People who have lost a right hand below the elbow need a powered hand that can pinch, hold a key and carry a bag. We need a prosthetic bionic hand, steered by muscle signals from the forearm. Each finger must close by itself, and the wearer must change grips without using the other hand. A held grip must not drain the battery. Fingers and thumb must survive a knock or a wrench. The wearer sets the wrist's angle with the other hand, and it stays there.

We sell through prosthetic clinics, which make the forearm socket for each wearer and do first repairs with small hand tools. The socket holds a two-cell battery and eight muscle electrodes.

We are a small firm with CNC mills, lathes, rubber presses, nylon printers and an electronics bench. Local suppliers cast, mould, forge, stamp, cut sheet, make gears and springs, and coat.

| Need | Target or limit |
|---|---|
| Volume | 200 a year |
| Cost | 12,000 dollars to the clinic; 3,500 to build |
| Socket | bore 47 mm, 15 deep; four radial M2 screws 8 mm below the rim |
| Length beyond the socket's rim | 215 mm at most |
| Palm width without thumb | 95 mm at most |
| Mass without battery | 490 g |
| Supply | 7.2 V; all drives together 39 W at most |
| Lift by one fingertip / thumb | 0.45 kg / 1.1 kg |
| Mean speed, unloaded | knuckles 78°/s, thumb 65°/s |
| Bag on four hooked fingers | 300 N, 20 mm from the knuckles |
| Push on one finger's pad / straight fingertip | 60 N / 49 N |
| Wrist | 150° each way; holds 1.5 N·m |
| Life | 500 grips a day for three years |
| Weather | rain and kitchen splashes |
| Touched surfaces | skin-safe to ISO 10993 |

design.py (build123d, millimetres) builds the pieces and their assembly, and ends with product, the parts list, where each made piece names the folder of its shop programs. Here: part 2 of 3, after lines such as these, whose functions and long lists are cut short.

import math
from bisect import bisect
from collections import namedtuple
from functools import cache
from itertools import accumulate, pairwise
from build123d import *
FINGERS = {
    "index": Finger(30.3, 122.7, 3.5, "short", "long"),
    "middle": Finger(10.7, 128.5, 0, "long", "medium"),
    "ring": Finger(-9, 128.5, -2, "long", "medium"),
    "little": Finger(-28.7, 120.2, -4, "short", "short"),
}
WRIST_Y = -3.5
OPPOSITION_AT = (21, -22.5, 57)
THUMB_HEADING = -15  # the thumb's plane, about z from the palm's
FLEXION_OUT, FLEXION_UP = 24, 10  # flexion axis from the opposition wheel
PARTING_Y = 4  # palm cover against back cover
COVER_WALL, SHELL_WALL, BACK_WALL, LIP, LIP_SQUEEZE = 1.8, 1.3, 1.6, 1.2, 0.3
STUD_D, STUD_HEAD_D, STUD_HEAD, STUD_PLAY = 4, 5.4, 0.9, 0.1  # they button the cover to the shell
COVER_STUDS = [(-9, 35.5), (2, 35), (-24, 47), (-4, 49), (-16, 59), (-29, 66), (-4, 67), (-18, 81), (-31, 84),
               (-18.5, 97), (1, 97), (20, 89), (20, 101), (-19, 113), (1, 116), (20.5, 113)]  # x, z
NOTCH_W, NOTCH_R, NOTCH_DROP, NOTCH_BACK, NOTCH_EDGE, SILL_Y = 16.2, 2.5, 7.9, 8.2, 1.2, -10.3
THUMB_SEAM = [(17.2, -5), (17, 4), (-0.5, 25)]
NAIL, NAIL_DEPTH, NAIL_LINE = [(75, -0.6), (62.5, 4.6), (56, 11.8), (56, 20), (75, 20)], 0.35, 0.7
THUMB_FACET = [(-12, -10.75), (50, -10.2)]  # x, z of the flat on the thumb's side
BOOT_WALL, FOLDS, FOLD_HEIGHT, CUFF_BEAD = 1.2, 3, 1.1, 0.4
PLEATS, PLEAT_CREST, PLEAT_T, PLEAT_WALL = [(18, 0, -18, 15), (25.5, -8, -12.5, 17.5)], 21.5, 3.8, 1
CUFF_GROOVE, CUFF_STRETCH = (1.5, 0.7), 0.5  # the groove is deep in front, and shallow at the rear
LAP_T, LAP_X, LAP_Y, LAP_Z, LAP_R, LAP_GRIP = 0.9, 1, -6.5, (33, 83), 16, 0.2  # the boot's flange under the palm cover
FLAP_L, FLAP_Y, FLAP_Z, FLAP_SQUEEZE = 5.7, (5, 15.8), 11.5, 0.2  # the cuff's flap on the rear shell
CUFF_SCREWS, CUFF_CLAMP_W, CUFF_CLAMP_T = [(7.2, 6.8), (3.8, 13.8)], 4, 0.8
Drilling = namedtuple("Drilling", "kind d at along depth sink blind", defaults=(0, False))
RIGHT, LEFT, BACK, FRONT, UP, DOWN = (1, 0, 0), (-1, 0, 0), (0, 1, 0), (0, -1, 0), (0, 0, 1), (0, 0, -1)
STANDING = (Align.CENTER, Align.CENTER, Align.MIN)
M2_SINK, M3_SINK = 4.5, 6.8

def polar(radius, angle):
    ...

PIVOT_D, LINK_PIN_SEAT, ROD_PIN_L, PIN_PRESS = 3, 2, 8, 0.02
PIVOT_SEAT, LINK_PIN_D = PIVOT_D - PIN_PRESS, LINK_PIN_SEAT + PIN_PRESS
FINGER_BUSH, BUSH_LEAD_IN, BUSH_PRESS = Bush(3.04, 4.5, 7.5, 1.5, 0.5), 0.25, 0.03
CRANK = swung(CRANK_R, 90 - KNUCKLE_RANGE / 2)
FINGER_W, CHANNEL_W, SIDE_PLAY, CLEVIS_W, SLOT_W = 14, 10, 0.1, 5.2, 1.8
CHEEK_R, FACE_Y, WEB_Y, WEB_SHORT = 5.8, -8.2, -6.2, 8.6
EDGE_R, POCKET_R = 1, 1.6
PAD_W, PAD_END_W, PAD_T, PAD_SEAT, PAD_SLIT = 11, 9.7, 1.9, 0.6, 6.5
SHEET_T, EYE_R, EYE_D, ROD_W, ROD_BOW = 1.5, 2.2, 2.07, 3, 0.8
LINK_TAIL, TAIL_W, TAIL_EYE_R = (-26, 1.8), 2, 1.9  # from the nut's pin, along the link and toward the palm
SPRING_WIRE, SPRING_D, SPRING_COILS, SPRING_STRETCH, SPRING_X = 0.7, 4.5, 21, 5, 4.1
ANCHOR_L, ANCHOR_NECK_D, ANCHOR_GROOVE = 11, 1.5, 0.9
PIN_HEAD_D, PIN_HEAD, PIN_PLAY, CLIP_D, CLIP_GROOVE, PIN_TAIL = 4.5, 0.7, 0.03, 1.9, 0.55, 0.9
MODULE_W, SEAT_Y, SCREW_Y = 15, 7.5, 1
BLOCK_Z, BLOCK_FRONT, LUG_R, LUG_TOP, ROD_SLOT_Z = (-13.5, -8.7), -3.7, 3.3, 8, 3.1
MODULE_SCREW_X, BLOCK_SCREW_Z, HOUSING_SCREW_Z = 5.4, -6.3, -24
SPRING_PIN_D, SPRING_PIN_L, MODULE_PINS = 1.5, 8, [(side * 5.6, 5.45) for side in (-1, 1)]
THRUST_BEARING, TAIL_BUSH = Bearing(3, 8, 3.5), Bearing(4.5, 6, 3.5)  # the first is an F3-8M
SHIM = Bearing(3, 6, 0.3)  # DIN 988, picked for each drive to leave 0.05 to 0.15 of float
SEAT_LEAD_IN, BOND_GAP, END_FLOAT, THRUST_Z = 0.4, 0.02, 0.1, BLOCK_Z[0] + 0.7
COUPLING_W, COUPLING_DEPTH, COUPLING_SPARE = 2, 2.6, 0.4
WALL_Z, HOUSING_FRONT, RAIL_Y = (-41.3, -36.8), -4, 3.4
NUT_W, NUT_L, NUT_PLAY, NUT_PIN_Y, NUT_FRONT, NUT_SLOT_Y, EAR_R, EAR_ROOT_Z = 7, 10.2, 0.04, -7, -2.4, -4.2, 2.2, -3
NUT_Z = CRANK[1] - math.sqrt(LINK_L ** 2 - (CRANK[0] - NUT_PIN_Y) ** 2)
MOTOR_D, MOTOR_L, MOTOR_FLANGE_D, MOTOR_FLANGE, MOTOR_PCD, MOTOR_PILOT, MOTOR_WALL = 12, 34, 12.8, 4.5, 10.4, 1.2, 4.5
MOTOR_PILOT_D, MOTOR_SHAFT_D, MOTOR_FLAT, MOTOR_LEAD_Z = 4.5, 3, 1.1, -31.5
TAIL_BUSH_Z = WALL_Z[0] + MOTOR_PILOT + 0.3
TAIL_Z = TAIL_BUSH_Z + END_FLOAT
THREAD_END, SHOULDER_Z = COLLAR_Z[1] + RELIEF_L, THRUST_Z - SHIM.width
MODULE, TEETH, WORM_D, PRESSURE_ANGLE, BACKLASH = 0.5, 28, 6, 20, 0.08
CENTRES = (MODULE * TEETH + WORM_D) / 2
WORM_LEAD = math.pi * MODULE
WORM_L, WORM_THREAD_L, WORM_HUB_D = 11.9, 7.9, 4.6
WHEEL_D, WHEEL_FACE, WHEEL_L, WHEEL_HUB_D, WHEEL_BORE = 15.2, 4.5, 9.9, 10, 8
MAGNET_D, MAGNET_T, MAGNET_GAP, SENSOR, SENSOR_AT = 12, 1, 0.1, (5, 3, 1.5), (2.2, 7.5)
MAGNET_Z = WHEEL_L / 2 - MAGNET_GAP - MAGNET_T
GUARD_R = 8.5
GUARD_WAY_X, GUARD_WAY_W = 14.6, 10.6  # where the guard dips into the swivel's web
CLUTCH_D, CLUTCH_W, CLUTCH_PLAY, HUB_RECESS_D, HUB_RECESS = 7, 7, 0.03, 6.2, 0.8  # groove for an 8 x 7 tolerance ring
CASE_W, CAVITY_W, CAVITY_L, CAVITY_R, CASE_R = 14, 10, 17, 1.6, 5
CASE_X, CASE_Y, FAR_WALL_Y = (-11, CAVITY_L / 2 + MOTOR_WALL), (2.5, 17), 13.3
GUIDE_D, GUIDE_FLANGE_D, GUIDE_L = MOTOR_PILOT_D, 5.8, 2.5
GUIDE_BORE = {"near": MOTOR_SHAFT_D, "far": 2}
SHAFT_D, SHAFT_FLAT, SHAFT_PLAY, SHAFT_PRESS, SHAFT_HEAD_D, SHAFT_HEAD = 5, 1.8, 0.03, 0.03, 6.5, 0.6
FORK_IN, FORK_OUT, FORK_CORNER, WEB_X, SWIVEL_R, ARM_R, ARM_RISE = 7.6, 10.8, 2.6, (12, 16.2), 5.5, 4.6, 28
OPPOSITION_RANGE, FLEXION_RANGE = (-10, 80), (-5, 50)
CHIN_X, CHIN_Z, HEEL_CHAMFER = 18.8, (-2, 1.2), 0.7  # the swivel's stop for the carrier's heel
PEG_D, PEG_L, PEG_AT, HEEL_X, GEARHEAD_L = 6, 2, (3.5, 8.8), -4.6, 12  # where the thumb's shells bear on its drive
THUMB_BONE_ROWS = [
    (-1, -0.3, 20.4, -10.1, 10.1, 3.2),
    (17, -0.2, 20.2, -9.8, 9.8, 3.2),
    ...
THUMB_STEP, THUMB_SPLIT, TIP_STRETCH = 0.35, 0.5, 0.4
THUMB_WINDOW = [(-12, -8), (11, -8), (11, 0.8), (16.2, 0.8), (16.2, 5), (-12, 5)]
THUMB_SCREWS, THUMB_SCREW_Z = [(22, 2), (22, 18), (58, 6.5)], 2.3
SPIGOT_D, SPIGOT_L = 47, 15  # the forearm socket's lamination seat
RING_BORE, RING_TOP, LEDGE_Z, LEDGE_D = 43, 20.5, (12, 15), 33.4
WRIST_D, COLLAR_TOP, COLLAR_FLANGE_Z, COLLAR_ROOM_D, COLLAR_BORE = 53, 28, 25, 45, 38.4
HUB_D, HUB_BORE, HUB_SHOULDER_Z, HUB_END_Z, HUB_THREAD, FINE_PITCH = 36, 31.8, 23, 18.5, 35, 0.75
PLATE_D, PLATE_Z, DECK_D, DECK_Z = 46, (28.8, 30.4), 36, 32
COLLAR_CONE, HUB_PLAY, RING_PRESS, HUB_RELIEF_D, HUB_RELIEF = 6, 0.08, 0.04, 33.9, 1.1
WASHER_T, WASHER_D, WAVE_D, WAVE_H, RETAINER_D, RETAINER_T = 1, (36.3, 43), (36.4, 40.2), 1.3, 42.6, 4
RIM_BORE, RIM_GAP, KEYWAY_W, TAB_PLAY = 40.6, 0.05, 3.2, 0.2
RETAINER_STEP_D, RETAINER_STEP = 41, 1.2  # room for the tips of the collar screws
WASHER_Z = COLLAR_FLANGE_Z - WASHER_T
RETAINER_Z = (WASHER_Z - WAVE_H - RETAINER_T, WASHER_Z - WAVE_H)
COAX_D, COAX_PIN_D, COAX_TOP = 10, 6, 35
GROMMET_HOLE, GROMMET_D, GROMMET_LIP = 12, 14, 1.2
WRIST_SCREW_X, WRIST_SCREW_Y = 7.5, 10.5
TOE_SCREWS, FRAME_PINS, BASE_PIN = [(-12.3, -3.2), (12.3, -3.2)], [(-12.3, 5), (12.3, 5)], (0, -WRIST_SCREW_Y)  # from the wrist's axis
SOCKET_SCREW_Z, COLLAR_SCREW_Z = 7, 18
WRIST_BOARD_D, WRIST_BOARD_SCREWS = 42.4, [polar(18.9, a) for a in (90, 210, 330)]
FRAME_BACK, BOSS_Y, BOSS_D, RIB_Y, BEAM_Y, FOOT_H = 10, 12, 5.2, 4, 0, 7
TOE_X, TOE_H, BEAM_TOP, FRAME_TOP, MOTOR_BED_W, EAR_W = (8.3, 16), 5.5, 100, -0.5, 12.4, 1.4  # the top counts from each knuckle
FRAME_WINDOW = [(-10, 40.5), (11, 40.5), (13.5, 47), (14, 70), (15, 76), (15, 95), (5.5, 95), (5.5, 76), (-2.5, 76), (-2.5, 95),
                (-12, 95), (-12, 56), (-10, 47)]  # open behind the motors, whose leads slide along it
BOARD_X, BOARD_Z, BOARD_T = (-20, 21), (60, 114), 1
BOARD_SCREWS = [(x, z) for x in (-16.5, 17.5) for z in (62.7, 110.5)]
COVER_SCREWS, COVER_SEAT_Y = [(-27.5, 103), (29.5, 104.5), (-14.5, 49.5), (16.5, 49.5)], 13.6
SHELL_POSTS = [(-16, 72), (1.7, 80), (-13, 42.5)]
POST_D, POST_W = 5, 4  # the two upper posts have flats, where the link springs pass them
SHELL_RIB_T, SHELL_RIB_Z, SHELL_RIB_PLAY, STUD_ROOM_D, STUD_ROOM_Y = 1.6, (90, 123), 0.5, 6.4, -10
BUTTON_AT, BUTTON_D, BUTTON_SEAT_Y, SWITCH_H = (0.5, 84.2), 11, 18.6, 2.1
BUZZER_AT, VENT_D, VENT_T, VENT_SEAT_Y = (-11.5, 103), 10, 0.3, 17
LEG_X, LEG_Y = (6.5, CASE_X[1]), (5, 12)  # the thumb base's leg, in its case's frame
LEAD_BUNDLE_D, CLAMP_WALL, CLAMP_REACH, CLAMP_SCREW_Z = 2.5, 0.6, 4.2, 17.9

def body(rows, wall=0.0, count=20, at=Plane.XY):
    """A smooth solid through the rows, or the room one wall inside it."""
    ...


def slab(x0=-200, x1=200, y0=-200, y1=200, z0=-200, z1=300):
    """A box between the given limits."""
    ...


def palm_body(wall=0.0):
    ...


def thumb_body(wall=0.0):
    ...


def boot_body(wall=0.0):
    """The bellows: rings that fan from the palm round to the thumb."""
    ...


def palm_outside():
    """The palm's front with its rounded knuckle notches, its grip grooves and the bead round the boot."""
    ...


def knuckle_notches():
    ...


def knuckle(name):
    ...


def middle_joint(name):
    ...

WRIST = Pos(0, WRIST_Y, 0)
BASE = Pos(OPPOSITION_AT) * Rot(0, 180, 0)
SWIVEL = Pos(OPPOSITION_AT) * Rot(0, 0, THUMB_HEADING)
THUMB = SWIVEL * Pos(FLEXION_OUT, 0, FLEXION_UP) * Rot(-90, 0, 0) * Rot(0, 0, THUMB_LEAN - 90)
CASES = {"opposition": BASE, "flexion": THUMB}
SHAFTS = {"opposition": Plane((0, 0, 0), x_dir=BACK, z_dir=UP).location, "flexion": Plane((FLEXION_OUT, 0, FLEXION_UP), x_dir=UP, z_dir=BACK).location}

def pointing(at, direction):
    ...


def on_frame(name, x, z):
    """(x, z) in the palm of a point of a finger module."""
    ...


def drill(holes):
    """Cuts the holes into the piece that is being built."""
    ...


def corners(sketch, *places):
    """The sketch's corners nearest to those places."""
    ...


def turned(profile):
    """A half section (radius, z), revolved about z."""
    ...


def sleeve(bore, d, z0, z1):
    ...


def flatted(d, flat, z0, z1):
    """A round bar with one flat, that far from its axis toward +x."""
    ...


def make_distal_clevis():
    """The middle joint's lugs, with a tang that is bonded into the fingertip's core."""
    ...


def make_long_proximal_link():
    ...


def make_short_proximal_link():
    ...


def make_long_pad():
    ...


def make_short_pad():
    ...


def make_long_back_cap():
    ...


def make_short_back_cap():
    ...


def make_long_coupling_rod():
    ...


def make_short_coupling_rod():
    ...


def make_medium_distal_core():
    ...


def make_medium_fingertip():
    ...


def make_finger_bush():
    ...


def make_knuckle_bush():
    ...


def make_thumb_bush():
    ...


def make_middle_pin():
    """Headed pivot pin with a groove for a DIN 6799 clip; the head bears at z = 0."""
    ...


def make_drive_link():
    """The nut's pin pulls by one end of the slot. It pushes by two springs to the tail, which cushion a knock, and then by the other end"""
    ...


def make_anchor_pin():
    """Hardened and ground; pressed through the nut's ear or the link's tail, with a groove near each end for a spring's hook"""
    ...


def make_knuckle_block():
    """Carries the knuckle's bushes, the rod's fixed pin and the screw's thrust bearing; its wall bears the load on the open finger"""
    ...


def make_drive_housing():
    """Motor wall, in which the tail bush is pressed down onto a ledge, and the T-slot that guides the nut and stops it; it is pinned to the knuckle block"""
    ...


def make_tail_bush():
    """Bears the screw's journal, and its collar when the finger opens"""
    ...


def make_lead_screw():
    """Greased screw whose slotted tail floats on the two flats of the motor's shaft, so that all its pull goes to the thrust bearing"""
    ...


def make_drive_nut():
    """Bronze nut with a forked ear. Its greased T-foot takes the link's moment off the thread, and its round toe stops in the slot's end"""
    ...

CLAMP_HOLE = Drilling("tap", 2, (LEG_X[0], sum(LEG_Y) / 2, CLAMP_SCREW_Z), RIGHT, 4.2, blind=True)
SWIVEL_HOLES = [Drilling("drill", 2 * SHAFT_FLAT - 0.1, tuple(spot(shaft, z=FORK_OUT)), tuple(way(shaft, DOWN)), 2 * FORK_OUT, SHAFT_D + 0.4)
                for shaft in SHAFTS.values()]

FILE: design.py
def make_swivel_bracket():
    """Two forks at right angles, each with a D-bore for its wheel shaft; chin and web stop the carrier, and its spur meets the base's leg in full opposition."""
    with BuildPart() as bracket:
        with BuildSketch(Plane.XZ) as side:
            jaw = (WEB_X[0] + 1.5, -FORK_OUT)
            Polygon((-SWIVEL_R - 1, -FORK_OUT), jaw, (CHIN_X, CHIN_Z[0]), (CHIN_X, FORK_OUT), (-SWIVEL_R - 1, FORK_OUT), align=None)
            with Locations(Pos(FLEXION_OUT, FLEXION_UP) * Rot(0, 0, ARM_RISE) * Pos(-ARM_R, 0)):
                SlotCenterToCenter(2 * ARM_R, 2 * ARM_R)
            with Locations((WEB_X[0], 0)):
                RectangleRounded(30, 2 * FORK_IN, FORK_CORNER, align=(Align.MAX, Align.CENTER), mode=Mode.SUBTRACT)
            fillet(corners(side, (CHIN_X, 2), jaw, (WEB_X[1], FORK_OUT)), FORK_CORNER)
        extrude(amount=FORK_OUT, both=True)
        fillet(bracket.edges().group_by(Axis.Y)[0] + bracket.edges().group_by(Axis.Y)[-1], EDGE_R)
        with BuildSketch() as plan:
            neck, hip, end, swing = 5, WEB_X[0] + 2, FLEXION_OUT + ARM_R + 1, OPPOSITION_RANGE[1] - THUMB_HEADING
            with BuildLine():
                eye = CenterArc((0, 0), SWIVEL_R, 90, swing + math.degrees(math.acos(LEG_Y[0] / SWIVEL_R)))
                spur = Vector(-FORK_OUT, LEG_Y[0]).rotate(Axis.Z, swing)
                Polyline(eye @ 1, spur, (end, spur.Y), (end, FORK_OUT + 1), (hip, FORK_OUT + 1), (neck, SWIVEL_R), eye @ 0)
            make_face()
            fillet(corners(plan, (neck, SWIVEL_R), (-SWIVEL_R, -2)), 5)
            fillet(corners(plan, (spur.X, spur.Y)), POCKET_R)
        extrude(amount=20, both=True, mode=Mode.INTERSECT)
        with BuildSketch(Plane.XY.offset(CHIN_Z[1])):
            with Locations((WEB_X[1], 0)):
                RectangleRounded(30, 2 * FORK_IN, FORK_CORNER, align=(Align.MIN, Align.CENTER))
            with Locations((GUARD_WAY_X, 0)):
                RectangleRounded(30, GUARD_WAY_W, POCKET_R, align=(Align.MIN, Align.CENTER))
        extrude(amount=20, mode=Mode.SUBTRACT)
        add(slab(y0=-FORK_IN, y1=FORK_IN, z0=FORK_OUT), mode=Mode.SUBTRACT)
        drill(SWIVEL_HOLES)
        add([shaft * flatted(SHAFT_D, SHAFT_FLAT, -FORK_OUT, FORK_OUT) for shaft in SHAFTS.values()], mode=Mode.SUBTRACT)
    return bracket.part


def make_worm():
    """Hardened and polished, single start, right hand; it slides on the flat of the motor's shaft"""
    tip, root, slope = WORM_D / 2 + MODULE, WORM_D / 2 - 1.25 * MODULE, math.tan(math.radians(PRESSURE_ANGLE))
    gap = [(r, side * (WORM_LEAD / 4 + (r - WORM_D / 2) * slope)) for r, side in ((root, -1), (tip + 0.1, -1), (tip + 0.1, 1), (root, 1))]
    with BuildPart() as turn:
        with BuildLine() as helix:
            Helix(WORM_LEAD, WORM_LEAD, WORM_D / 2)
        with BuildSketch(Plane.XZ):
            Polygon(*gap, align=None)
        sweep(path=helix.wire(), is_frenet=True)
    with BuildPart() as worm:
        Cylinder(tip, WORM_THREAD_L, rotation=(0, 0, 45))
        for k in range(-3, 3):
            add(Pos(0, 0, k * WORM_LEAD) * turn.part, mode=Mode.SUBTRACT)
        Cylinder(WORM_HUB_D / 2, WORM_L)
        add(flatted(MOTOR_SHAFT_D, MOTOR_FLAT, -WORM_L, WORM_L), mode=Mode.SUBTRACT)
    return worm.part


def make_clutch_hub():
    """Holds the sensor's magnet, and the tolerance ring on which the wheel slips when forced; the bushes' ends reach into its recesses"""
    end, groove = WHEEL_L / 2, CLUTCH_W / 2 + 0.1
    with BuildPart() as hub:
        Cylinder((WHEEL_BORE - CLUTCH_PLAY) / 2, WHEEL_L)
        add(sleeve(CLUTCH_D, WHEEL_HUB_D, -groove, groove), mode=Mode.SUBTRACT)
        add([sleeve(0, HUB_RECESS_D, z, z + HUB_RECESS) for z in (-end, end - HUB_RECESS)], mode=Mode.SUBTRACT)
        add(flatted(SHAFT_D, SHAFT_FLAT, -end, end), mode=Mode.SUBTRACT)
    return hub.part


def make_wheel_shaft():
    """Headed D-shaft; it slides through fork, bushes and hub, and only the seat under its head is pressed"""
    steps = [(SHAFT_D - SHAFT_PLAY, -FORK_OUT, FORK_IN), (SHAFT_D + SHAFT_PRESS, FORK_IN, FORK_OUT), (SHAFT_HEAD_D, FORK_OUT, FORK_OUT + SHAFT_HEAD)]
    with BuildPart() as shaft:
        for d, low, high in steps:
            with Locations((0, 0, low)):
                Cylinder(d / 2, high - low, align=STANDING)
        chamfer(shaft.edges().sort_by(Axis.Z)[0], 0.3)
        add(slab(x0=SHAFT_FLAT), mode=Mode.SUBTRACT)
    return shaft.part


def thrust_guide(bore):
    """Bronze bush whose thick flange takes the worm's thrust; the flange bears at z = 0"""
    with BuildPart() as guide:
        Cylinder((GUIDE_D + BUSH_PRESS) / 2, GUIDE_L, align=STANDING)
        with Locations((0, 0, -GUIDE_L)):
            Cylinder(GUIDE_FLANGE_D / 2, GUIDE_L, align=STANDING)
        chamfer(guide.edges().sort_by(Axis.Z)[-1], 0.3)
        Hole(bore / 2)
    return guide.part


def make_near_thrust_guide():
    return thrust_guide(GUIDE_BORE["near"])


def make_far_thrust_guide():
    return thrust_guide(GUIDE_BORE["far"])


@cache
def below_seam():
    """All of the thumb that lies nearer the hand than the rim of its soft tip."""
    with BuildPart() as region:
        with BuildSketch():
            Polygon(*THUMB_SEAM, (-30, THUMB_SEAM[-1][1]), (-30, THUMB_SEAM[0][1]), align=None)
        extrude(amount=40, both=True)
    return region.part


def beside_facet(depth=0.0):
    """All that lies outside the flat on the thumb's side, or outside a plane that much under it."""
    with BuildPart() as region:
        with BuildSketch(Plane.XZ):
            Polygon(*((x, z + depth) for x, z in THUMB_FACET), *((x, z - 5) for x, z in THUMB_FACET[::-1]), align=None)
        extrude(amount=40, both=True)
    return region.part


@cache
def thumb_bone(wall=0.0):
    return body(THUMB_BONE_ROWS, wall)


@cache
def boot_rim():
    return Plane(boot_body().faces().filter_by(GeomType.PLANE).sort_by(Axis.X)[-1]).location


def beyond_rim(start, end):
    """A slice of the thumb, between two distances from the boot's rim."""
    return THUMB.inverse() * boot_rim() * slab(-40, 40, -40, 40, start, end)


def cuff_seat(wall=0.0):
    """What stands within the floor of the cuff's groove, or one wall inside it."""
    front, rear = CUFF_GROOVE
    return Pos(0, 0, (front - rear) / 2) * thumb_body(THUMB_STEP + (front + rear) / 2 + wall)


@cache
def thumb_shells():
    """Both shells as one, with the rooms for drive and lead; they bear on carrier and gearhead, and clear motor and encoder."""
    play, face = 0.15, CASE_X[1]
    with BuildPart() as shells:
        add(thumb_body(THUMB_STEP) & below_seam())
        add(beside_facet(THUMB_STEP) & beyond_rim(0, 40), mode=Mode.SUBTRACT)
        add(thumb_bone())
        add(beyond_rim(-BOOT_WALL, 0) - cuff_seat(), mode=Mode.SUBTRACT)
        add(slab(-20, 20, *FLAP_Y, CASE_W / 2, FLAP_Z) & beyond_rim(0, FLAP_L))
        for start, roof in ((-20, FAR_WALL_Y), (HEEL_X, CASE_Y[1] + play)):
            add(slab(start, face + play, CASE_Y[0] - play, roof, -CASE_W / 2 - 0.05, CASE_W / 2 + 0.05), mode=Mode.SUBTRACT)
        with Locations(pointing((face + GEARHEAD_L, CENTRES, 0), RIGHT)):
            Cylinder(MOTOR_D / 2 + 3 * play, MOTOR_L - GEARHEAD_L + 0.5, align=STANDING, mode=Mode.SUBTRACT)
        with Locations(pointing((face, CENTRES, 0), RIGHT)):
            Cylinder(MOTOR_D / 2 + play, GEARHEAD_L, align=STANDING, mode=Mode.SUBTRACT)
            Cylinder(MOTOR_FLANGE_D / 2 + play, MOTOR_FLANGE + 0.5, align=STANDING, mode=Mode.SUBTRACT)
        with BuildSketch():
            Polygon(*THUMB_WINDOW, align=None)
            Circle(ARM_R + 1)
        extrude(amount=20, both=True, mode=Mode.SUBTRACT)
        with BuildSketch(Plane.XZ.offset(-CENTRES)):  # the lead's way, which clamps it at its mouth
            turn, roof, half = face + MOTOR_L + 7, CASE_W / 2 + LEAD_BUNDLE_D, LEAD_BUNDLE_D / 2 + 0.05
            Polygon((-12, 0), (turn - 8, 0), (turn - 8, -4), (turn, -4), (turn, roof), (-12, roof), align=None)
        extrude(amount=half, both=True, mode=Mode.SUBTRACT)
        add(slab(0, turn, CENTRES - half, CENTRES + half, 0, 12) - below_seam(), mode=Mode.SUBTRACT)  # it lies open under the soft tip
        with BuildSketch():  # room for the sensor, whose leads join the motor's before the clamp
            end, low = SENSOR_AT[0] + SENSOR[0] / 2 + 2 * play, SENSOR_AT[1] - SENSOR[1]
            Polygon((end, low), (end, CENTRES), (-8, CENTRES), (-3, low), align=None)
        extrude(amount=CASE_W / 2 + SENSOR[2] + 3 * play, mode=Mode.SUBTRACT)
        with Locations((*PEG_AT, -CASE_W / 2 - 0.1)):
            Cylinder(PEG_D / 2, PEG_L, align=STANDING)
    return shells.part


def make_front_thumb_shell():
    with BuildPart() as shell:
        add(thumb_shells() & slab(z1=THUMB_SPLIT))
        drill([Drilling("drill", 1.3, (*place, THUMB_SPLIT), DOWN, 4.8) for place in THUMB_SCREWS])
    return shell.part


def make_rear_thumb_shell():
    with BuildPart() as shell:
        add(thumb_shells() & slab(z0=THUMB_SPLIT))
        drill([Drilling("drill", d, (*place, z), UP, 12) for place in THUMB_SCREWS for d, z in ((1.9, THUMB_SPLIT), (3.5, THUMB_SCREW_Z))])
        drill([Drilling("drill", 1.3, (*place, FLAP_Z), DOWN, FLAP_Z - CASE_W / 2) for place in CUFF_SCREWS])
    return shell.part


@cache
def thumb_outside():
    """The thumb with its flat side, and its sunk nail with a line round it."""
    with BuildPart() as nail:
        with BuildSketch():
            Polygon(*NAIL, align=None)
        extrude(amount=20, both=True)
        add(thumb_body(NAIL_LINE), mode=Mode.SUBTRACT)
    with BuildPart() as plate:
        with BuildSketch():
            Polygon(*NAIL, align=None)
            offset(amount=-NAIL_LINE, kind=Kind.INTERSECTION)
        extrude(amount=20, both=True)
        add(thumb_body(NAIL_DEPTH), mode=Mode.INTERSECT)
    return thumb_body() - beside_facet() - nail.part + plate.part


def make_thumb_tip():
    """Soft sleeve over the thumb from its seam outward, thick at the pad; it is moulded small and stretched on."""
    with BuildPart() as tip:
        add(thumb_outside())
        add([below_seam(), thumb_bone(TIP_STRETCH)], mode=Mode.SUBTRACT)
    return tip.part


def pleats(wall=0.0):
    """The pleats' bodies, or the rooms one wall inside them."""
    out = []
    for station, lean, low, high in PLEATS:
        crest = [(PLEAT_CREST, low), (PLEAT_CREST, high - 7), (PLEAT_CREST / 2, high)]
        with BuildPart() as pleat:
            with BuildSketch(Plane.YZ) as side:
                Polygon((0, low), *crest, (0, high), align=None)
                fillet(corners(side, *crest), 6)
                if wall:
                    offset(amount=-wall, kind=Kind.INTERSECTION)
            extrude(amount=PLEAT_T / 2 - wall, both=True)
            fillet([e for e in pleat.edges().filter_by(Axis.X, reverse=True) if e.center().Y > 2 * PLEAT_WALL], PLEAT_T / 2 - wall - 0.2)
        out.append(SWIVEL * Pos(station, 0, 0) * Rot(0, lean, 0) * pleat.part)
    return out


@cache
def boot_lap():
    """All that lies under the palm cover's rebate round the boot."""
    with BuildPart() as lap:
        with BuildSketch(Plane.XZ.offset(-LAP_Y)):
            with Locations((LAP_X, LAP_Z[0])):
                RectangleRounded(44, LAP_Z[1] - LAP_Z[0], LAP_R, align=(Align.MIN, Align.MIN))
        extrude(amount=30)
        add(palm_body(COVER_WALL - LAP_T), mode=Mode.INTERSECT)
    return lap.part


@cache
def boot_outside():
    """The bellows with its flange, its pleats, the bead round its cuff and the flap that is clamped to the thumb."""
    with BuildPart() as flap:
        add(slab(-20, 20, *FLAP_Y, FLAP_Z, FLAP_Z + BOOT_WALL) & beyond_rim(-BOOT_WALL / 2, FLAP_L))
        drill([Drilling("drill", 1.9, (*place, FLAP_Z), UP, BOOT_WALL) for place in CUFF_SCREWS])
    with BuildPart() as boot:
        add(boot_body())
        add(boot_lap())
        add(pleats())
        add(boot_body(-CUFF_BEAD) & boot_rim() * slab(-40, 40, -40, 40, -BOOT_WALL + 0.1, -0.1))
        add(THUMB * flap.part)
    return boot.part


@cache
def boot_room():
    """Inside of the boot; at its rim a lip turns in, lies on the wheel's guard and grips the thumb's shells in their groove."""
    rim = boot_rim()
    mouth = cuff_seat(CUFF_STRETCH) + sleeve(0, 2 * GUARD_R - CUFF_STRETCH, -CASE_W / 2, CASE_W / 2)
    return (boot_body(BOOT_WALL) - rim * slab(z0=-BOOT_WALL)) + (THUMB * mouth & rim * slab(z0=-BOOT_WALL, z1=0)) + pleats(PLEAT_WALL)


def make_thumb_boot():
    """Thin bellows of 20 Shore A, lap-bonded under the palm cover and clamped to the thumb; its front folds up as its back unfolds."""
    with BuildPart() as boot:
        add(boot_outside())
        add(boot_room(), mode=Mode.SUBTRACT)
        add(palm_body(COVER_WALL), mode=Mode.SUBTRACT)
    return boot.part


def make_cuff_clamp():
    """Strip that squeezes the boot's flap onto the rear shell; its first hole is the origin"""
    second = Vector(CUFF_SCREWS[1]) - Vector(CUFF_SCREWS[0])
    with BuildPart() as strip:
        with BuildSketch():
            SlotCenterPoint(second / 2, (0, 0), CUFF_CLAMP_W)
            with Locations((0, 0), second):
                Circle(0.95, mode=Mode.SUBTRACT)
        extrude(amount=CUFF_CLAMP_T)
    return strip.part


# ---------------------------------------------------------------- palm
MODULE_SCREWS = [on_frame(name, side * MODULE_SCREW_X, HOUSING_SCREW_Z) for name in FINGERS for side in (-1, 1)]
BLOCK_SCREWS = [on_frame(name, 0, BLOCK_SCREW_Z) for name in FINGERS]
FRAME_HOLES = [
    *(Drilling("drill", 2.2, (x, FRAME_BACK, z), FRONT, FRAME_BACK - SEAT_Y, M2_SINK) for x, z in MODULE_SCREWS),
    *(Drilling("drill", 3.2, (x, FRAME_BACK, z), FRONT, FRAME_BACK - SEAT_Y, M3_SINK) for x, z in BLOCK_SCREWS),
    *(Drilling("drill", 2.2, (x, FRAME_BACK, z), FRONT, FRAME_BACK - BEAM_Y) for x, z in SHELL_POSTS),
    *(Drilling("tap", 2, (x, BOSS_Y, z), FRONT, 4.2 if z < BEAM_TOP else BOSS_Y - RIB_Y, blind=z < BEAM_TOP) for x, z in BOARD_SCREWS + COVER_SCREWS),
    *(Drilling("tap", 3, (side * WRIST_SCREW_X, WRIST_Y + WRIST_SCREW_Y, DECK_Z), UP, 5.7, blind=True) for side in (-1, 1)),
    *(Drilling("tap", 3, (x, WRIST_Y + y, DECK_Z), UP, TOE_H) for x, y in TOE_SCREWS),
    *(Drilling("drill", SPRING_PIN_D, (x, WRIST_Y + y, DECK_Z), UP, 5, blind=True) for x, y in FRAME_PINS),
]
TOE_Y = OPPOSITION_AT[1] + LEG_Y[1] + 0.1


@cache
def frame_outline():
    """The frame seen from the palm, as (x, z)."""
    half, ear, low, foot = MODULE_W / 2, MODULE_W / 2 + EAR_W, HOUSING_SCREW_Z - 5, TOE_X[1]
    with BuildSketch() as outline:
        Polygon((-foot, DECK_Z), (foot, DECK_Z), (foot, 39), (19.5, 45), (22.5, 56), (22.5, 82), on_frame("index", ear, low),
                *(on_frame(name, x, FRAME_TOP) for name, x in (("index", ear), ("index", -half), ("middle", ear), ("ring", -ear), ("little", half), ("little", -ear))),
                on_frame("little", -ear, low), (-20.5, 82), (-20.5, 56), (-19, 44), (-foot, 39), align=None)
        fillet([v for v in outline.vertices() if v.Y > DECK_Z + 1], 2.1)
    return outline.sketch


def make_palm_frame():
    """Plate behind the four drives, with ribs that locate them, and beams between the motors down to a foot with two toes"""
    beds = ((MODULE_W + 0.1, WALL_Z[0] - 2.2), (MOTOR_FLANGE_D + 0.4, WALL_Z[0] - MOTOR_FLANGE - 2.2), (MOTOR_BED_W, WALL_Z[0] - MOTOR_L - 2.2))
    with BuildPart() as frame:
        with BuildSketch(Plane.XZ.offset(-FRAME_BACK)):
            add(frame_outline())
        extrude(amount=FRAME_BACK - TOE_Y)
        add([slab(y1=BEAM_Y, z0=DECK_Z + TOE_H), slab(y1=RIB_Y, z0=BEAM_TOP)], mode=Mode.SUBTRACT)
        add(slab(-TOE_X[0], TOE_X[0], y1=RIB_Y, z1=FRAME_WINDOW[0][1] + 1), mode=Mode.SUBTRACT)
        with BuildSketch(Plane.XZ) as window:
            Polygon(*FRAME_WINDOW, align=None)
            fillet(window.vertices(), 2.1)
        extrude(amount=FRAME_BACK, both=True, mode=Mode.SUBTRACT)
        with BuildSketch(Plane.XZ.offset(-SEAT_Y)):
            for width, end in beds:
                with Locations(*(Pos(on_frame(name, 0, end)) * Rot(0, 0, -finger.fan) for name, finger in FINGERS.items())):
                    RectangleRounded(width, 10 - end, 2.1, align=(Align.CENTER, Align.MIN))
        extrude(amount=SEAT_Y - BEAM_Y, mode=Mode.SUBTRACT)
        with BuildSketch(Plane.XZ.offset(-BOSS_Y)):
            with Locations(*BOARD_SCREWS, *COVER_SCREWS):
                Circle(BOSS_D / 2)
        extrude(amount=BOSS_Y - FRAME_BACK)
        drill(FRAME_HOLES)
    return frame.part


def sills(back):
    return [knuckle(name) * slab(0.2 - NOTCH_W / 2, NOTCH_W / 2 - 0.2, -30, back, -NOTCH_DROP - LIP, NOTCH_R - NOTCH_DROP) for name in FINGERS]


def cover_studs(d):
    return [Solid.make_cylinder(d / 2, 40, Plane((x, 0, z), z_dir=FRONT)) for x, z in COVER_STUDS]


@cache
def cover_room():
    """Inside of the palm cover, whose lip turns in behind the shell's rim and whose sills floor the knuckle notches."""
    with BuildPart() as room:
        add(palm_body(COVER_WALL) & slab(y1=PARTING_Y - LIP))
        add(palm_body(COVER_WALL + SHELL_WALL))
        add([*sills(SILL_Y), *((shank + (head & palm_body(COVER_WALL + SHELL_WALL))) - palm_body(COVER_WALL + SHELL_WALL + STUD_HEAD)
                               for shank, head in zip(cover_studs(STUD_D), cover_studs(STUD_HEAD_D)))], mode=Mode.SUBTRACT)
        add(boot_lap())
    return room.part


def make_palm_cover():
    """Its headed studs are buttoned through the shell: they take the grip's shear, and hold its edges at wrist, thumb and knuckles"""
    with BuildPart() as cover:
        add(palm_outside())
        add(cover_room(), mode=Mode.SUBTRACT)
        add(boot_body(LAP_GRIP), mode=Mode.SUBTRACT)
    return cover.part


SOLID_FROM = 122.5  # above it the shells are solid between the knuckles


def midway(neighbours, z):
    """(x, z) halfway between the axes of two fingers."""
    return sum(finger.x + (z - finger.z) * math.tan(math.radians(finger.fan)) for finger in neighbours) / 2, z


def make_palm_shell():
    """Stiff shell under the soft cover, on three posts from the frame; three ribs between the drives bridge the studs' heads and pass the grip to the frame"""
    with BuildPart() as ribs:
        with BuildSketch(Plane.XZ.offset(-RIB_Y)):
            for neighbours in pairwise(FINGERS.values()):
                with BuildLine():
                    Line(*(midway(neighbours, z) for z in SHELL_RIB_Z))
                trace(line_width=SHELL_RIB_T)
        extrude(amount=40, dir=FRONT)
        add(palm_body(COVER_WALL + SHELL_WALL / 2), mode=Mode.INTERSECT)
        add(slab(y0=BEAM_Y, z1=BEAM_TOP + SHELL_RIB_PLAY), mode=Mode.SUBTRACT)
        drill([Drilling("drill", STUD_ROOM_D, (x, STUD_ROOM_Y, z), FRONT, 10) for x, z in COVER_STUDS])
    with BuildPart() as posts:
        with BuildSketch(Plane.XZ.offset(-BEAM_Y)):
            with Locations(*SHELL_POSTS):
                Circle(POST_D / 2)
            with Locations(*SHELL_POSTS[:2]), GridLocations(POST_W + POST_D, 0, 2, 1):
                Rectangle(POST_D, POST_D, mode=Mode.SUBTRACT)
        extrude(amount=40)
        add(palm_body(COVER_WALL + SHELL_WALL / 2), mode=Mode.INTERSECT)
        drill([Drilling("drill", 1.6, (x, BEAM_Y, z), FRONT, 7.5) for x, z in SHELL_POSTS])
    with BuildPart() as shell:
        add(palm_body(COVER_WALL) & slab(y1=PARTING_Y - LIP + LIP_SQUEEZE))
        add(palm_body(COVER_WALL + SHELL_WALL) & slab(z1=SOLID_FROM), mode=Mode.SUBTRACT)
        add([*knuckle_notches(), *sills(0), *cover_studs(STUD_D + STUD_PLAY)], mode=Mode.SUBTRACT)
        with BuildSketch(Plane.XZ.offset(8)):  # opening for the thumb
            with Locations((OPPOSITION_AT[0] + 4.5, OPPOSITION_AT[2] + 1.5)):
                RectangleRounded(40, 42, 11)
        extrude(amount=30, mode=Mode.SUBTRACT)
        add([posts.part, ribs.part])
    return shell.part


def make_back_cover():
    """Closes the back of the hand and squeezes the palm cover's lip under its rim; a membrane shuts the buzzer's holes"""
    with BuildPart() as room:
        add(palm_body(BACK_WALL) & slab(y0=PARTING_Y + BACK_WALL, z1=SOLID_FROM))
        add(palm_body(COVER_WALL + SHELL_WALL) & slab(z1=SOLID_FROM))
        with BuildSketch(Plane.XZ):
            add(frame_outline())
            offset(amount=0.3)
            with Locations((0, BEAM_TOP + 15)):
                Rectangle(100, 30, align=(Align.CENTER, Align.MIN), mode=Mode.INTERSECT)
        extrude(amount=-FRAME_BACK - 0.3)
        with Locations(*(pointing((x, BOSS_Y, z), BACK) for x, z in COVER_SCREWS)):
            Cylinder(3.3, 20, align=STANDING, mode=Mode.SUBTRACT)
        with Locations(pointing((BUTTON_AT[0], BUTTON_SEAT_Y, BUTTON_AT[1]), BACK)):
            Cylinder(BUTTON_D / 2 + 2, 20, align=STANDING, mode=Mode.SUBTRACT)
        with Locations(from_back(BUZZER_AT, VENT_SEAT_Y)):
            Cylinder(VENT_D / 2 + 0.5, 20, align=STANDING, mode=Mode.SUBTRACT)
    with BuildPart() as cover:
        add(palm_body() & slab(y0=PARTING_Y))
        add([room.part, *knuckle_notches()], mode=Mode.SUBTRACT)
        drill([Drilling("drill", d, (x, y, z), BACK, 20) for x, z in COVER_SCREWS for d, y in ((2.4, BOSS_Y), (4.2, COVER_SEAT_Y))]
              + [Drilling("drill", BUTTON_D, (BUTTON_AT[0], BOSS_Y, BUTTON_AT[1]), BACK, 20)]
              + [Drilling("drill", 1.2, (BUZZER_AT[0] + 2.5 * k, BOSS_Y, BUZZER_AT[1]), BACK, 20) for k in (-1, 0, 1)])
    return cover.part


def make_button():
    """Rubber key: its flange is bonded under the back cover at z = 0 and its stem stands over the switch"""
    r, stem = BUTTON_D / 2 - 0.2, BOSS_Y + BOARD_T + SWITCH_H + 0.25 - BUTTON_SEAT_Y
    with BuildPart() as button:
        with BuildSketch(Plane.XZ) as half:
            Polygon((0, stem), (1.5, stem), (1.7, 1.4), (r - 1, 1.4), (r - 0.8, -0.8), (r + 1.8, -0.8), (r + 1.8, 0), (r, 0), (r - 0.1, 2.6), (0, 2.6), align=None)
            fillet(corners(half, (r, 2.6)), 0.8)
        revolve(axis=Axis.Z)
    return button.part


def make_control_board():
    """In its own frame x is the hand's -x and y the hand's z"""
    with BuildPart() as board:
        with BuildSketch():
            with Locations((-BOARD_X[1], BOARD_Z[0])):
                RectangleRounded(BOARD_X[1] - BOARD_X[0], BOARD_Z[1] - BOARD_Z[0], 2, align=(Align.MIN, Align.MIN))
            with Locations(*((-x, z) for x, z in BOARD_SCREWS)):
                Circle(1.1, mode=Mode.SUBTRACT)
        extrude(amount=BOARD_T)
    return board.part


# ---------------------------------------------------------------- wrist
def radial(kind, d, radius, z, depth, first, sink=0):
    """Four holes toward the wrist's axis."""
    return [Drilling(kind, d, (*polar(radius, a), z), (*polar(-1, a), 0), depth, sink) for a in range(first, 360, 90)]


RING_HOLES = [*radial("tap", 2, SPIGOT_D / 2, SOCKET_SCREW_Z, 2.2, 0), *radial("tap", 2, SPIGOT_D / 2, COLLAR_SCREW_Z, 2.2, 45),
              *(Drilling("tap", 2, (*place, LEDGE_Z[0]), UP, LEDGE_Z[1] - LEDGE_Z[0]) for place in WRIST_BOARD_SCREWS)]
COLLAR_HOLES = radial("drill", 2.2, WRIST_D / 2, COLLAR_SCREW_Z, 3.2, 45, M2_SINK + 0.2)
WRIST_SCREWS = [*((sx * WRIST_SCREW_X, sy * WRIST_SCREW_Y) for sy in (-1, 1) for sx in (-1, 1)), *TOE_SCREWS]
DECK_PINS = [*FRAME_PINS, BASE_PIN]
PLATE_HOLES = [Drilling("drill", d, (*place, DECK_Z), DOWN, DECK_Z - PLATE_Z[0]) for d, places in ((3.2, WRIST_SCREWS), (SPRING_PIN_D, DECK_PINS)) for place in places]
RETAINER_HOLES = [Drilling("drill", 1.5, (side * (HUB_THREAD + RETAINER_STEP_D) / 4, 0, RETAINER_Z[0]), UP, 2, blind=True) for side in (-1, 1)]

KEYWAY_TOP = COLLAR_FLANGE_Z + TAB_PLAY


def make_socket_ring():
    """The 47 x 15 spigot that the forearm socket is screwed to, with a ledge for the wrist board"""
    with BuildPart() as ring:
        add(sleeve(RING_BORE, SPIGOT_D - 0.04, 0, RING_TOP))
        chamfer(ring.edges().filter_by(GeomType.CIRCLE).group_by(SortBy.RADIUS)[-1], 0.4)
        add(sleeve(LEDGE_D, RING_BORE, *LEDGE_Z))
        drill(RING_HOLES)
    return ring.part


def make_wrist_collar():
    """Fixed half of the wrist's bearing"""
    r, seat, room, bore = WRIST_D / 2, SPIGOT_D / 2, COLLAR_ROOM_D / 2, COLLAR_BORE / 2
    with BuildPart() as collar:
        with BuildSketch(Plane.XZ):
            Polygon((seat + 0.4, SPIGOT_L), (r - 0.4, SPIGOT_L), (r, SPIGOT_L + 0.4), (r, COLLAR_TOP - COLLAR_CONE), (PLATE_D / 2 + 0.5, COLLAR_TOP),
                    (bore + 0.4, COLLAR_TOP), (bore, COLLAR_TOP - 0.4), (bore, COLLAR_FLANGE_Z), (room, COLLAR_FLANGE_Z), (room, RING_TOP),
                    (seat, RING_TOP), (seat, SPIGOT_L + 0.4), align=None)
        revolve(axis=Axis.Z)
        drill(COLLAR_HOLES)
    return collar.part


def make_wrist_plate():
    """Deck for frame and thumb base, on a hollow hub that turns in the friction ring"""
    hub, thread, relief = (HUB_D - HUB_PLAY) / 2, HUB_THREAD / 2, HUB_SHOULDER_Z - HUB_RELIEF
    with BuildPart() as plate:
        with BuildSketch(Plane.XZ):
            Polygon((HUB_BORE / 2, HUB_END_Z), (thread - 0.5, HUB_END_Z), (thread, HUB_END_Z + 0.5), (thread, relief), (HUB_RELIEF_D / 2, relief),
                    (HUB_RELIEF_D / 2, HUB_SHOULDER_Z), (hub, HUB_SHOULDER_Z), (hub, PLATE_Z[0]), (PLATE_D / 2, PLATE_Z[0]), (PLATE_D / 2, PLATE_Z[1]),
                    (DECK_D / 2, PLATE_Z[1]), (DECK_D / 2, DECK_Z), (GROMMET_HOLE / 2, DECK_Z), (GROMMET_HOLE / 2, PLATE_Z[0]),
                    (HUB_BORE / 2, PLATE_Z[0]), align=None)
        revolve(axis=Axis.Z)
        add(slab(-KEYWAY_W / 2, KEYWAY_W / 2, z1=KEYWAY_TOP), mode=Mode.SUBTRACT)
        drill(PLATE_HOLES)
    return plate.part


def make_friction_ring():
    """Acetal bush; its flange is the wrist's upper friction face"""
    with BuildPart() as ring:
        add(sleeve(HUB_D, COLLAR_BORE + RING_PRESS, COLLAR_FLANGE_Z + 0.2, COLLAR_TOP))
        chamfer(ring.edges().filter_by(GeomType.CIRCLE).group_by(Axis.Z)[0].sort_by(SortBy.RADIUS)[-1], 0.3)
        add(sleeve(HUB_D, COLLAR_ROOM_D, COLLAR_TOP, PLATE_Z[0]))
    return ring.part


def make_friction_washer():
    """The wrist's lower friction face; two tabs key it to the hub, so that no torque reaches the ring nut"""
    with BuildPart() as washer:
        with BuildSketch(Plane.XY.offset(WASHER_Z)):
            Circle(WASHER_D[1] / 2)
            Circle(WASHER_D[0] / 2, mode=Mode.SUBTRACT)
            with PolarLocations(WASHER_D[0] / 2, 2, 90):
                Rectangle(4, KEYWAY_W - TAB_PLAY)
        extrude(amount=WASHER_T)
    return washer.part


def make_retaining_ring():
    """Ring nut round the wave spring, run up tight, backed off by RIM_GAP and threadlocked; its rim takes all load beyond the spring's"""
    with BuildPart() as ring:
        add(sleeve(HUB_THREAD, RETAINER_D, *RETAINER_Z))
        add(sleeve(RIM_BORE, RETAINER_D, RETAINER_Z[1], WASHER_Z - RIM_GAP))
        add(sleeve(RETAINER_STEP_D, RETAINER_D, RETAINER_Z[0], RETAINER_Z[0] + RETAINER_STEP), mode=Mode.SUBTRACT)
        drill(RETAINER_HOLES)
    return ring.part


def make_wrist_board():
    """Takes the battery's lead and those of the eight EMG sensors"""
    with BuildPart() as board:
        with BuildSketch():
            Circle(WRIST_BOARD_D / 2)
            with Locations(*WRIST_BOARD_SCREWS):
                Circle(1.1, mode=Mode.SUBTRACT)
        extrude(amount=BOARD_T)
    return board.part


# ---------------------------------------------------------------- bought parts
MOTOR_HOLES = [(side * MOTOR_PCD / 2, 0) for side in (-1, 1)]


def gearmotor():
    """Gearhead, motor and encoder; the mounting face is z = 0."""
    with BuildPart() as motor:
        add(sleeve(0, MOTOR_D, -MOTOR_L, 0))
        add(sleeve(0, MOTOR_FLANGE_D, -MOTOR_FLANGE, 0))
        add(sleeve(0, MOTOR_PILOT_D - 0.02, 0, MOTOR_PILOT))
        add([sleeve(MOTOR_D - 0.4, MOTOR_D + 1, z, z + 0.4) for z in (-GEARHEAD_L - 0.4, -29)], mode=Mode.SUBTRACT)
        drill([Drilling("drill", MOTOR_SHAFT_D + 0.04, (0, 0, MOTOR_PILOT), DOWN, MOTOR_PILOT + 4),
               *(Drilling("tap", 1.6, (*place, 0), DOWN, 4.2) for place in MOTOR_HOLES)])
    return motor.part


def make_finger_gearmotor():
    return gearmotor()


def make_thumb_gearmotor():
    return gearmotor()


def make_finger_motor_shaft():
    flat = COUPLING_W / 2 - 0.02
    with BuildPart() as shaft:
        add(sleeve(0, MOTOR_SHAFT_D - 0.04, -3.95, TAIL_Z + COUPLING_DEPTH - COUPLING_SPARE - WALL_Z[0]))
        add([slab(x0=flat, z0=MOTOR_PILOT), slab(x1=-flat, z0=MOTOR_PILOT)], mode=Mode.SUBTRACT)
    return shaft.part


def make_thumb_motor_shaft():
    worm_end = CASE_X[1] + WORM_L / 2 - 0.3
    with BuildPart() as shaft:
        add(sleeve(0, GUIDE_BORE["near"] - 0.04, -3.95, worm_end))
        add(slab(x0=MOTOR_FLAT - 0.02, z0=worm_end - WORM_L), mode=Mode.SUBTRACT)
        Cylinder(GUIDE_BORE["far"] / 2 - 0.02, CASE_X[1] - CASE_X[0] - 0.5, align=STANDING)
    return shaft.part


def wheel_flank(side, z):
    """Root, foot, middle and tip of the flank that the worm's thread rolls out in the wheel's plane at z, for the gap that faces +x."""
    pitch_r, slope, points = MODULE * TEETH / 2, math.tan(math.radians(PRESSURE_ANGLE)), []
    root, tip = CENTRES - math.sqrt((WORM_D / 2 + 1.25 * MODULE) ** 2 - z ** 2), WHEEL_D / 2
    for x in (root, (root + tip) / 2, tip):
        r, wrap = math.hypot(CENTRES - x, z), math.atan2(z, CENTRES - x)
        on_worm = side * (WORM_LEAD / 4 + BACKLASH / 2 - (r - WORM_D / 2) * slope) + wrap * MODULE / 2
        in_mesh = (pitch_r - x) / (side * slope * math.cos(wrap) + math.sin(wrap) * MODULE / 2 / r)
        points.append(Vector(x, in_mesh).rotate(Axis.Z, math.degrees((on_worm - in_mesh) / pitch_r)))
    return [points[0].normalized() * (root - BACKLASH / 2), *points]


def make_worm_wheel():
    """Throated wheel, whose teeth wrap the worm and bear two at a time along 3.4 mm: 440 MPa at the rated torque, and 190 MPa in their roots when the clutch slips"""
    with BuildPart() as gap:
        for z in (k * (WHEEL_FACE + 0.2) / 6 for k in range(-3, 4)):
            flanks = [wheel_flank(side, z) for side in (-1, 1)]
            with BuildSketch(Plane.XY.offset(z)):
                with BuildLine():
                    for flank, end in zip(flanks, (0, -1)):
                        Line(*flank[:2])
                        ThreePointArc(*flank[1:])
                        Line(flanks[0][end], flanks[1][end])
                make_face()
        loft()
    with BuildPart() as wheel:
        Cylinder(WHEEL_D / 2, WHEEL_FACE)
        Torus(CENTRES, WORM_D / 2 - MODULE, mode=Mode.SUBTRACT)
        for k in range(TEETH):
            add(Rot(0, 0, (k + 0.5) * 360 / TEETH) * gap.part, mode=Mode.SUBTRACT)
        add(sleeve(0, WHEEL_HUB_D, -WHEEL_L / 2, MAGNET_Z - MAGNET_GAP))
        drill([Drilling("ream", WHEEL_BORE, (0, 0, MAGNET_Z - MAGNET_GAP), DOWN, WHEEL_L, WHEEL_BORE + 0.6)])
    return wheel.part


def make_sensor_magnet():
    """Bonded with its north pole 35 degrees clockwise from the hub's flat, seen from the magnet's end: each reading then means one angle of the joint"""
    return sleeve(WHEEL_BORE + BOND_GAP, MAGNET_D, MAGNET_Z, MAGNET_Z + MAGNET_T)


def make_thumb_sensor():
    """Reads the magnet through the case's cheek, and so the joint's own angle, however far the clutch has slipped."""
    with BuildPart() as sensor:
        Box(*SENSOR, align=STANDING)
        chamfer(sensor.edges().filter_by(Axis.X).group_by(Axis.Z)[-1], 0.3)
    return sensor.part


def make_vent_membrane():
    return sleeve(0, VENT_D, -VENT_T, 0)


def make_link_spring():
    span, r, coils = math.hypot(*LINK_TAIL), (SPRING_D - SPRING_WIRE) / 2, (SPRING_COILS + 1) * SPRING_WIRE + SPRING_STRETCH
    start, bend = (span - coils) / 2, r - (ANCHOR_NECK_D + SPRING_WIRE) / 2
    with BuildPart() as spring:
        with BuildLine(Plane.YZ) as hook:
            Line((r, start + SPRING_WIRE), (r, bend))
            CenterArc((0, bend), r, 0, -240)
        with BuildSketch(Plane((0, r, start + SPRING_WIRE))):
            Circle(SPRING_WIRE / 2 - 0.01)
        sweep(path=hook.wire())
        mirror(about=Plane.XY.offset(span / 2))
        add(sleeve(SPRING_D - 2 * SPRING_WIRE, SPRING_D, start, start + coils))
    return spring.part


def make_tolerance_ring():
    return sleeve(CLUTCH_D - 0.04, WHEEL_BORE + 0.04, -CLUTCH_W / 2, CLUTCH_W / 2) - slab(x0=0, y0=-0.3, y1=0.3)


def thrust_washers():
    """The shaft washer with its ball cage, and the housing washer."""
    bore, d, width = THRUST_BEARING
    return sleeve(bore, d - 0.2, 0, 1) + sleeve(bore + 0.6, d - 0.6, 1, width - 1), sleeve(bore + 0.2, d, width - 1, width)


def dowel(d, length):
    with BuildPart() as pin:
        Cylinder(d / 2, length, align=STANDING)
        chamfer(pin.edges().filter_by(GeomType.CIRCLE), d / 10)
    return pin.part


def socket_screw(profile, key, top, depth):
    with BuildPart() as screw:
        add(turned(profile))
        with BuildSketch(Plane.XY.offset(top)):
            RegularPolygon(key / 2, 6, major_radius=False)
        extrude(amount=-depth, mode=Mode.SUBTRACT)
    return screw.part


def cap_screw(d, length, head_d, key):
    return socket_screw([(0, -length), (0.4 * d, -length), (d / 2, 0.1 * d - length), (d / 2, 0), (head_d / 2, 0), (head_d / 2, d), (0, d)], key, d, 0.55 * d)


def countersunk_screw(d, length, key):
    return socket_screw([(0, -length), (0.4 * d, -length), (d / 2, 0.1 * d - length), (d / 2, -0.62 * d), (1.12 * d, 0), (0, 0)], key, 0, 0.44 * d)


def pan_screw(d, length, head_d, head, point):
    with BuildPart() as screw:
        add(turned([(0, -length), (d / 2 - point / 2, -length), (d / 2, point - length), (d / 2, 0), (head_d / 2, 0),
                    (head_d / 2, head / 2), (0.3 * head_d, head), (0, head)]))
        with BuildSketch(Plane.XY.offset(head)):
            Rectangle(d, d / 4)
            Rectangle(d / 4, d)
        extrude(amount=-0.55 * head, mode=Mode.SUBTRACT)
    return screw.part


def make_pin_clip():
    with BuildPart() as clip:
        with BuildSketch():
            Circle(PIN_HEAD_D / 2)
            Circle(CLIP_D / 2, mode=Mode.SUBTRACT)
            Rectangle(PIN_HEAD_D, 0.85 * CLIP_D, align=(Align.MIN, Align.CENTER), mode=Mode.SUBTRACT)
        extrude(amount=0.5)
    return clip.part


def make_cable_clamp():
    """P-clip; its tab lies on z = 0 round the screw, and its eye runs along y."""
    r = LEAD_BUNDLE_D / 2 + CLAMP_WALL
    with BuildPart() as clamp:
        with BuildSketch(Plane.XZ):
            with Locations((CLAMP_REACH, 0)):
                Rectangle(CLAMP_REACH + 2.4, CLAMP_WALL, align=(Align.MAX, Align.MIN))
            with Locations((CLAMP_REACH, r)):
                Circle(r)
                Circle(LEAD_BUNDLE_D / 2 + 0.02, mode=Mode.SUBTRACT)
        extrude(amount=2.4, both=True)
        Hole(1.1)
    return clamp.part


def make_wave_spring():
    return sleeve(*WAVE_D, RETAINER_Z[1], WASHER_Z)


def make_grommet():
    with BuildPart() as grommet:
        add(sleeve(COAX_D - 0.2, GROMMET_D, PLATE_Z[0] - GROMMET_LIP, DECK_Z + GROMMET_LIP))
        add(sleeve(GROMMET_HOLE + 0.2, GROMMET_D + 1, PLATE_Z[0], DECK_Z), mode=Mode.SUBTRACT)
    return grommet.part


def make_coaxial_socket():
    """Four-pole turning contact; it floats in a grommet, so that it follows the plug and never levers on it."""
    with BuildPart() as socket:
        add(sleeve(0, COAX_D, RING_TOP, COAX_TOP))
        add(sleeve(0, GROMMET_D, PLATE_Z[0] - GROMMET_LIP - 1, PLATE_Z[0] - GROMMET_LIP))
        add(sleeve(0, COAX_PIN_D + 0.06, RING_TOP, COAX_TOP - 2), mode=Mode.SUBTRACT)
    return socket.part


def make_coaxial_plug():
    with BuildPart() as plug:
        add(sleeve(0, 10, LEDGE_Z[0], RING_TOP - 0.5))
        add(sleeve(0, COAX_PIN_D, LEDGE_Z[0], COAX_TOP - 3))
        chamfer(plug.edges().sort_by(Axis.Z)[-1], 0.8)
    return plug.part


# ---------------------------------------------------------------- places
def across(frame, x, y=0, z=0, direction=RIGHT):
    """A pin or bush lying along a finger's x."""
    return frame * pointing((x, y, z), direction)


def in_slot(name, start, line):
    """A flat link in the finger's middle plane, from (y, z) along a line."""
    return knuckle(name) * Plane((-SHEET_T / 2, *start), x_dir=(0, line.X, line.Y), z_dir=RIGHT).location


def on_link(name, place=(0, 0), x=0):
    """A place on the drive link, x beside the finger's middle plane."""
    return in_slot(name, (NUT_PIN_Y, NUT_Z), Vector(CRANK) - Vector(NUT_PIN_Y, NUT_Z)) * Pos(*place, SHEET_T / 2 + x)


def middle_pin_axis(name):
    """The heads face the hand's edges, so that no clip meets a key, the thumb or a sleeve."""
    side = math.copysign(1, FINGERS[name].x)
    return middle_joint(name) * Plane((side * FINGER_W / 2, 0, 0), x_dir=FRONT, z_dir=(-side, 0, 0)).location


def screw_axis(name, z=0):
    return knuckle(name) * Pos(0, SCREW_Y, z)


def pad_seat(name):
    return middle_joint(name) * Plane((0, FACE_Y + PAD_SEAT, -WEB_SHORT), x_dir=RIGHT, z_dir=FRONT).location


def thumb_motor(drive):
    return CASES[drive] * Plane((CASE_X[1], CENTRES, 0), x_dir=BACK, z_dir=LEFT).location


def worm_axis(drive, z=0):
    """The motor shaft's frame, turned so that the worm's groove meets a tooth of its wheel."""
    return thumb_motor(drive) * Pos(0, 0, z) * Rot(0, 0, 180)


CLAMP = BASE * Plane(CLAMP_HOLE.at, x_dir=DOWN, z_dir=LEFT).location
CUFF = THUMB * Pos(0, 0, FLAP_Z + BOOT_WALL - FLAP_SQUEEZE)


def from_back(place, y):
    return pointing((place[0], y, place[1]), BACK)


def with_proximal(size):
    return [name for name in FINGERS if FINGERS[name].proximal == size]


def with_distal(size):
    return [name for name in FINGERS if FINGERS[name].distal == size]


if __name__ == "__main__":
    long_link, short_link, long_pad, short_pad = make_long_proximal_link(), make_short_proximal_link(), make_long_pad(), make_short_pad()
    long_cap, short_cap, long_rod, short_rod = make_long_back_cap(), make_short_back_cap(), make_long_coupling_rod(), make_short_coupling_rod()
    medium_core, medium_tip, middle_pin = make_medium_distal_core(), make_medium_fingertip(), make_middle_pin()
    link_spring, anchor_pin, tail_bush, clutch_hub, tolerance_ring = make_link_spring(), make_anchor_pin(), make_tail_bush(), make_clutch_hub(), make_tolerance_ring()
    block, housing, lead_screw, nut, drive_link = make_knuckle_block(), make_drive_housing(), make_lead_screw(), make_drive_nut(), make_drive_link()
    worm, wheel, wheel_shaft, near_guide, far_guide = make_worm(), make_worm_wheel(), make_wheel_shaft(), make_near_thrust_guide(), make_far_thrust_guide()
    finger_motor, finger_shaft, thumb_gearmotor, thumb_shaft = make_finger_gearmotor(), make_finger_motor_shaft(), make_thumb_gearmotor(), make_thumb_motor_shaft()
    shaft_washer, housing_washer = thrust_washers()
    shim, magnet, thumb_sensor = sleeve(SHIM.bore, SHIM.d, 0, SHIM.width), make_sensor_magnet(), make_thumb_sensor()
    clevis, finger_bush, knuckle_bush, thumb_bush = make_distal_clevis(), make_finger_bush(), make_knuckle_bush(), make_thumb_bush()
    knuckle_pin, cheek_pin, rod_pin = dowel(PIVOT_D, FINGER_W), dowel(LINK_PIN_D, FINGER_W), dowel(LINK_PIN_D, ROD_PIN_L)
    spring_pin, pin_clip = dowel(SPRING_PIN_D, SPRING_PIN_L), make_pin_clip()
    motor_screw, cover_screw, wrist_screw = cap_screw(1.6, 8, 3, 1.5), cap_screw(2, 5, 3.8, 1.5), cap_screw(3, 8, 5.5, 2.5)
    module_screw, block_screw, collar_screw = countersunk_screw(2, 6, 1.3), countersunk_screw(3, 8, 2), countersunk_screw(2, 5, 1.3)
    board_screw, shell_screw, thumb_screw = pan_screw(2, 4, 4, 1.6, 0.3), pan_screw(2, 16, 3.8, 1.66, 1.6), pan_screw(1.7, 6, 3.2, 1.4, 1.36)
    sides = ((1, RIGHT), (-1, LEFT))

    assembly = Compound(children=[
        WRIST * make_socket_ring(),  # Socket ring-1
        WRIST * make_wrist_collar(),  # Wrist collar-1
        WRIST * make_friction_ring(),  # Friction ring-1
        WRIST * make_friction_washer(),  # Friction washer-1
        WRIST * make_wave_spring(),  # Wave spring-1
        WRIST * make_retaining_ring(),  # Retaining ring-1
        WRIST * make_wrist_plate(),  # Wrist plate-1
        WRIST * make_grommet(),  # Grommet-1
        WRIST * make_coaxial_socket(),  # Coaxial socket-1
        WRIST * make_coaxial_plug(),  # Coaxial plug-1
        WRIST * Pos(0, 0, LEDGE_Z[0]) * Rot(0, 180, 0) * make_wrist_board(),  # Wrist board-1
        *[WRIST * pointing(h.at, -Vector(h.along)) * Pos(0, 0, -0.1) * collar_screw for h in COLLAR_HOLES],  # Collar screw
        *[WRIST * pointing((*place, PLATE_Z[0]), DOWN) * wrist_screw for place in WRIST_SCREWS],  # Wrist screw
        Location() * make_palm_frame(),  # Palm frame-1
        Location() * make_palm_shell(),  # Palm shell-1
        Location() * make_palm_cover(),  # Palm cover-1
        Location() * make_back_cover(),  # Back cover-1
        Location() * make_thumb_boot(),  # Thumb boot-1
        from_back(BUTTON_AT, BUTTON_SEAT_Y) * make_button(),  # Button-1
        from_back(BUZZER_AT, VENT_SEAT_Y) * make_vent_membrane(),  # Vent membrane-1
        Plane((0, BOSS_Y, 0), x_dir=LEFT, z_dir=BACK).location * make_control_board(),  # Control board-1
        *[from_back(place, BOSS_Y + BOARD_T) * board_screw for place in BOARD_SCREWS],  # Board screw
        *[WRIST * pointing((*place, LEDGE_Z[0] - BOARD_T), DOWN) * board_screw for place in WRIST_BOARD_SCREWS],  # Board screw
        CLAMP * make_cable_clamp(),  # Cable clamp-1
        CLAMP * Pos(0, 0, CLAMP_WALL) * board_screw,  # Board screw-8
        *[from_back(place, FRAME_BACK) * module_screw for place in MODULE_SCREWS],  # Module screw
        *[from_back(place, FRAME_BACK) * block_screw for place in BLOCK_SCREWS],  # Block screw
        *[from_back(place, FRAME_BACK) * shell_screw for place in SHELL_POSTS],  # Shell screw
        *[from_back(place, COVER_SEAT_Y) * cover_screw for place in COVER_SCREWS],  # Cover screw
        *[knuckle(n) * housing for n in FINGERS],  # Drive housing
        *[knuckle(n) * block for n in FINGERS],  # Knuckle block
        *[knuckle(n) * Pos(*place, BLOCK_Z[0] - SPRING_PIN_L / 2) * spring_pin for n in FINGERS for place in MODULE_PINS],  # Locating pin
        *[WRIST * Pos(*place, PLATE_Z[0]) * spring_pin for place in DECK_PINS],  # Locating pin
        *[screw_axis(n, WALL_Z[0]) * finger_motor for n in FINGERS],  # Finger gearmotor
        *[screw_axis(n, WALL_Z[0]) * finger_shaft for n in FINGERS],  # Finger motor shaft
        *[screw_axis(n, WALL_Z[1]) * Pos(*place) * motor_screw for n in FINGERS for place in MOTOR_HOLES],  # Motor screw
        *[screw_axis(n, THRUST_Z) * housing_washer for n in FINGERS],  # Thrust bearing housing washer
        *[screw_axis(n, THRUST_Z) * shaft_washer for n in FINGERS],  # Thrust bearing shaft washer
        *[screw_axis(n, SHOULDER_Z) * shim for n in FINGERS],  # Shim
        *[screw_axis(n, TAIL_BUSH_Z) * tail_bush for n in FINGERS],  # Tail bush
        *[screw_axis(n) * lead_screw for n in FINGERS],  # Lead screw
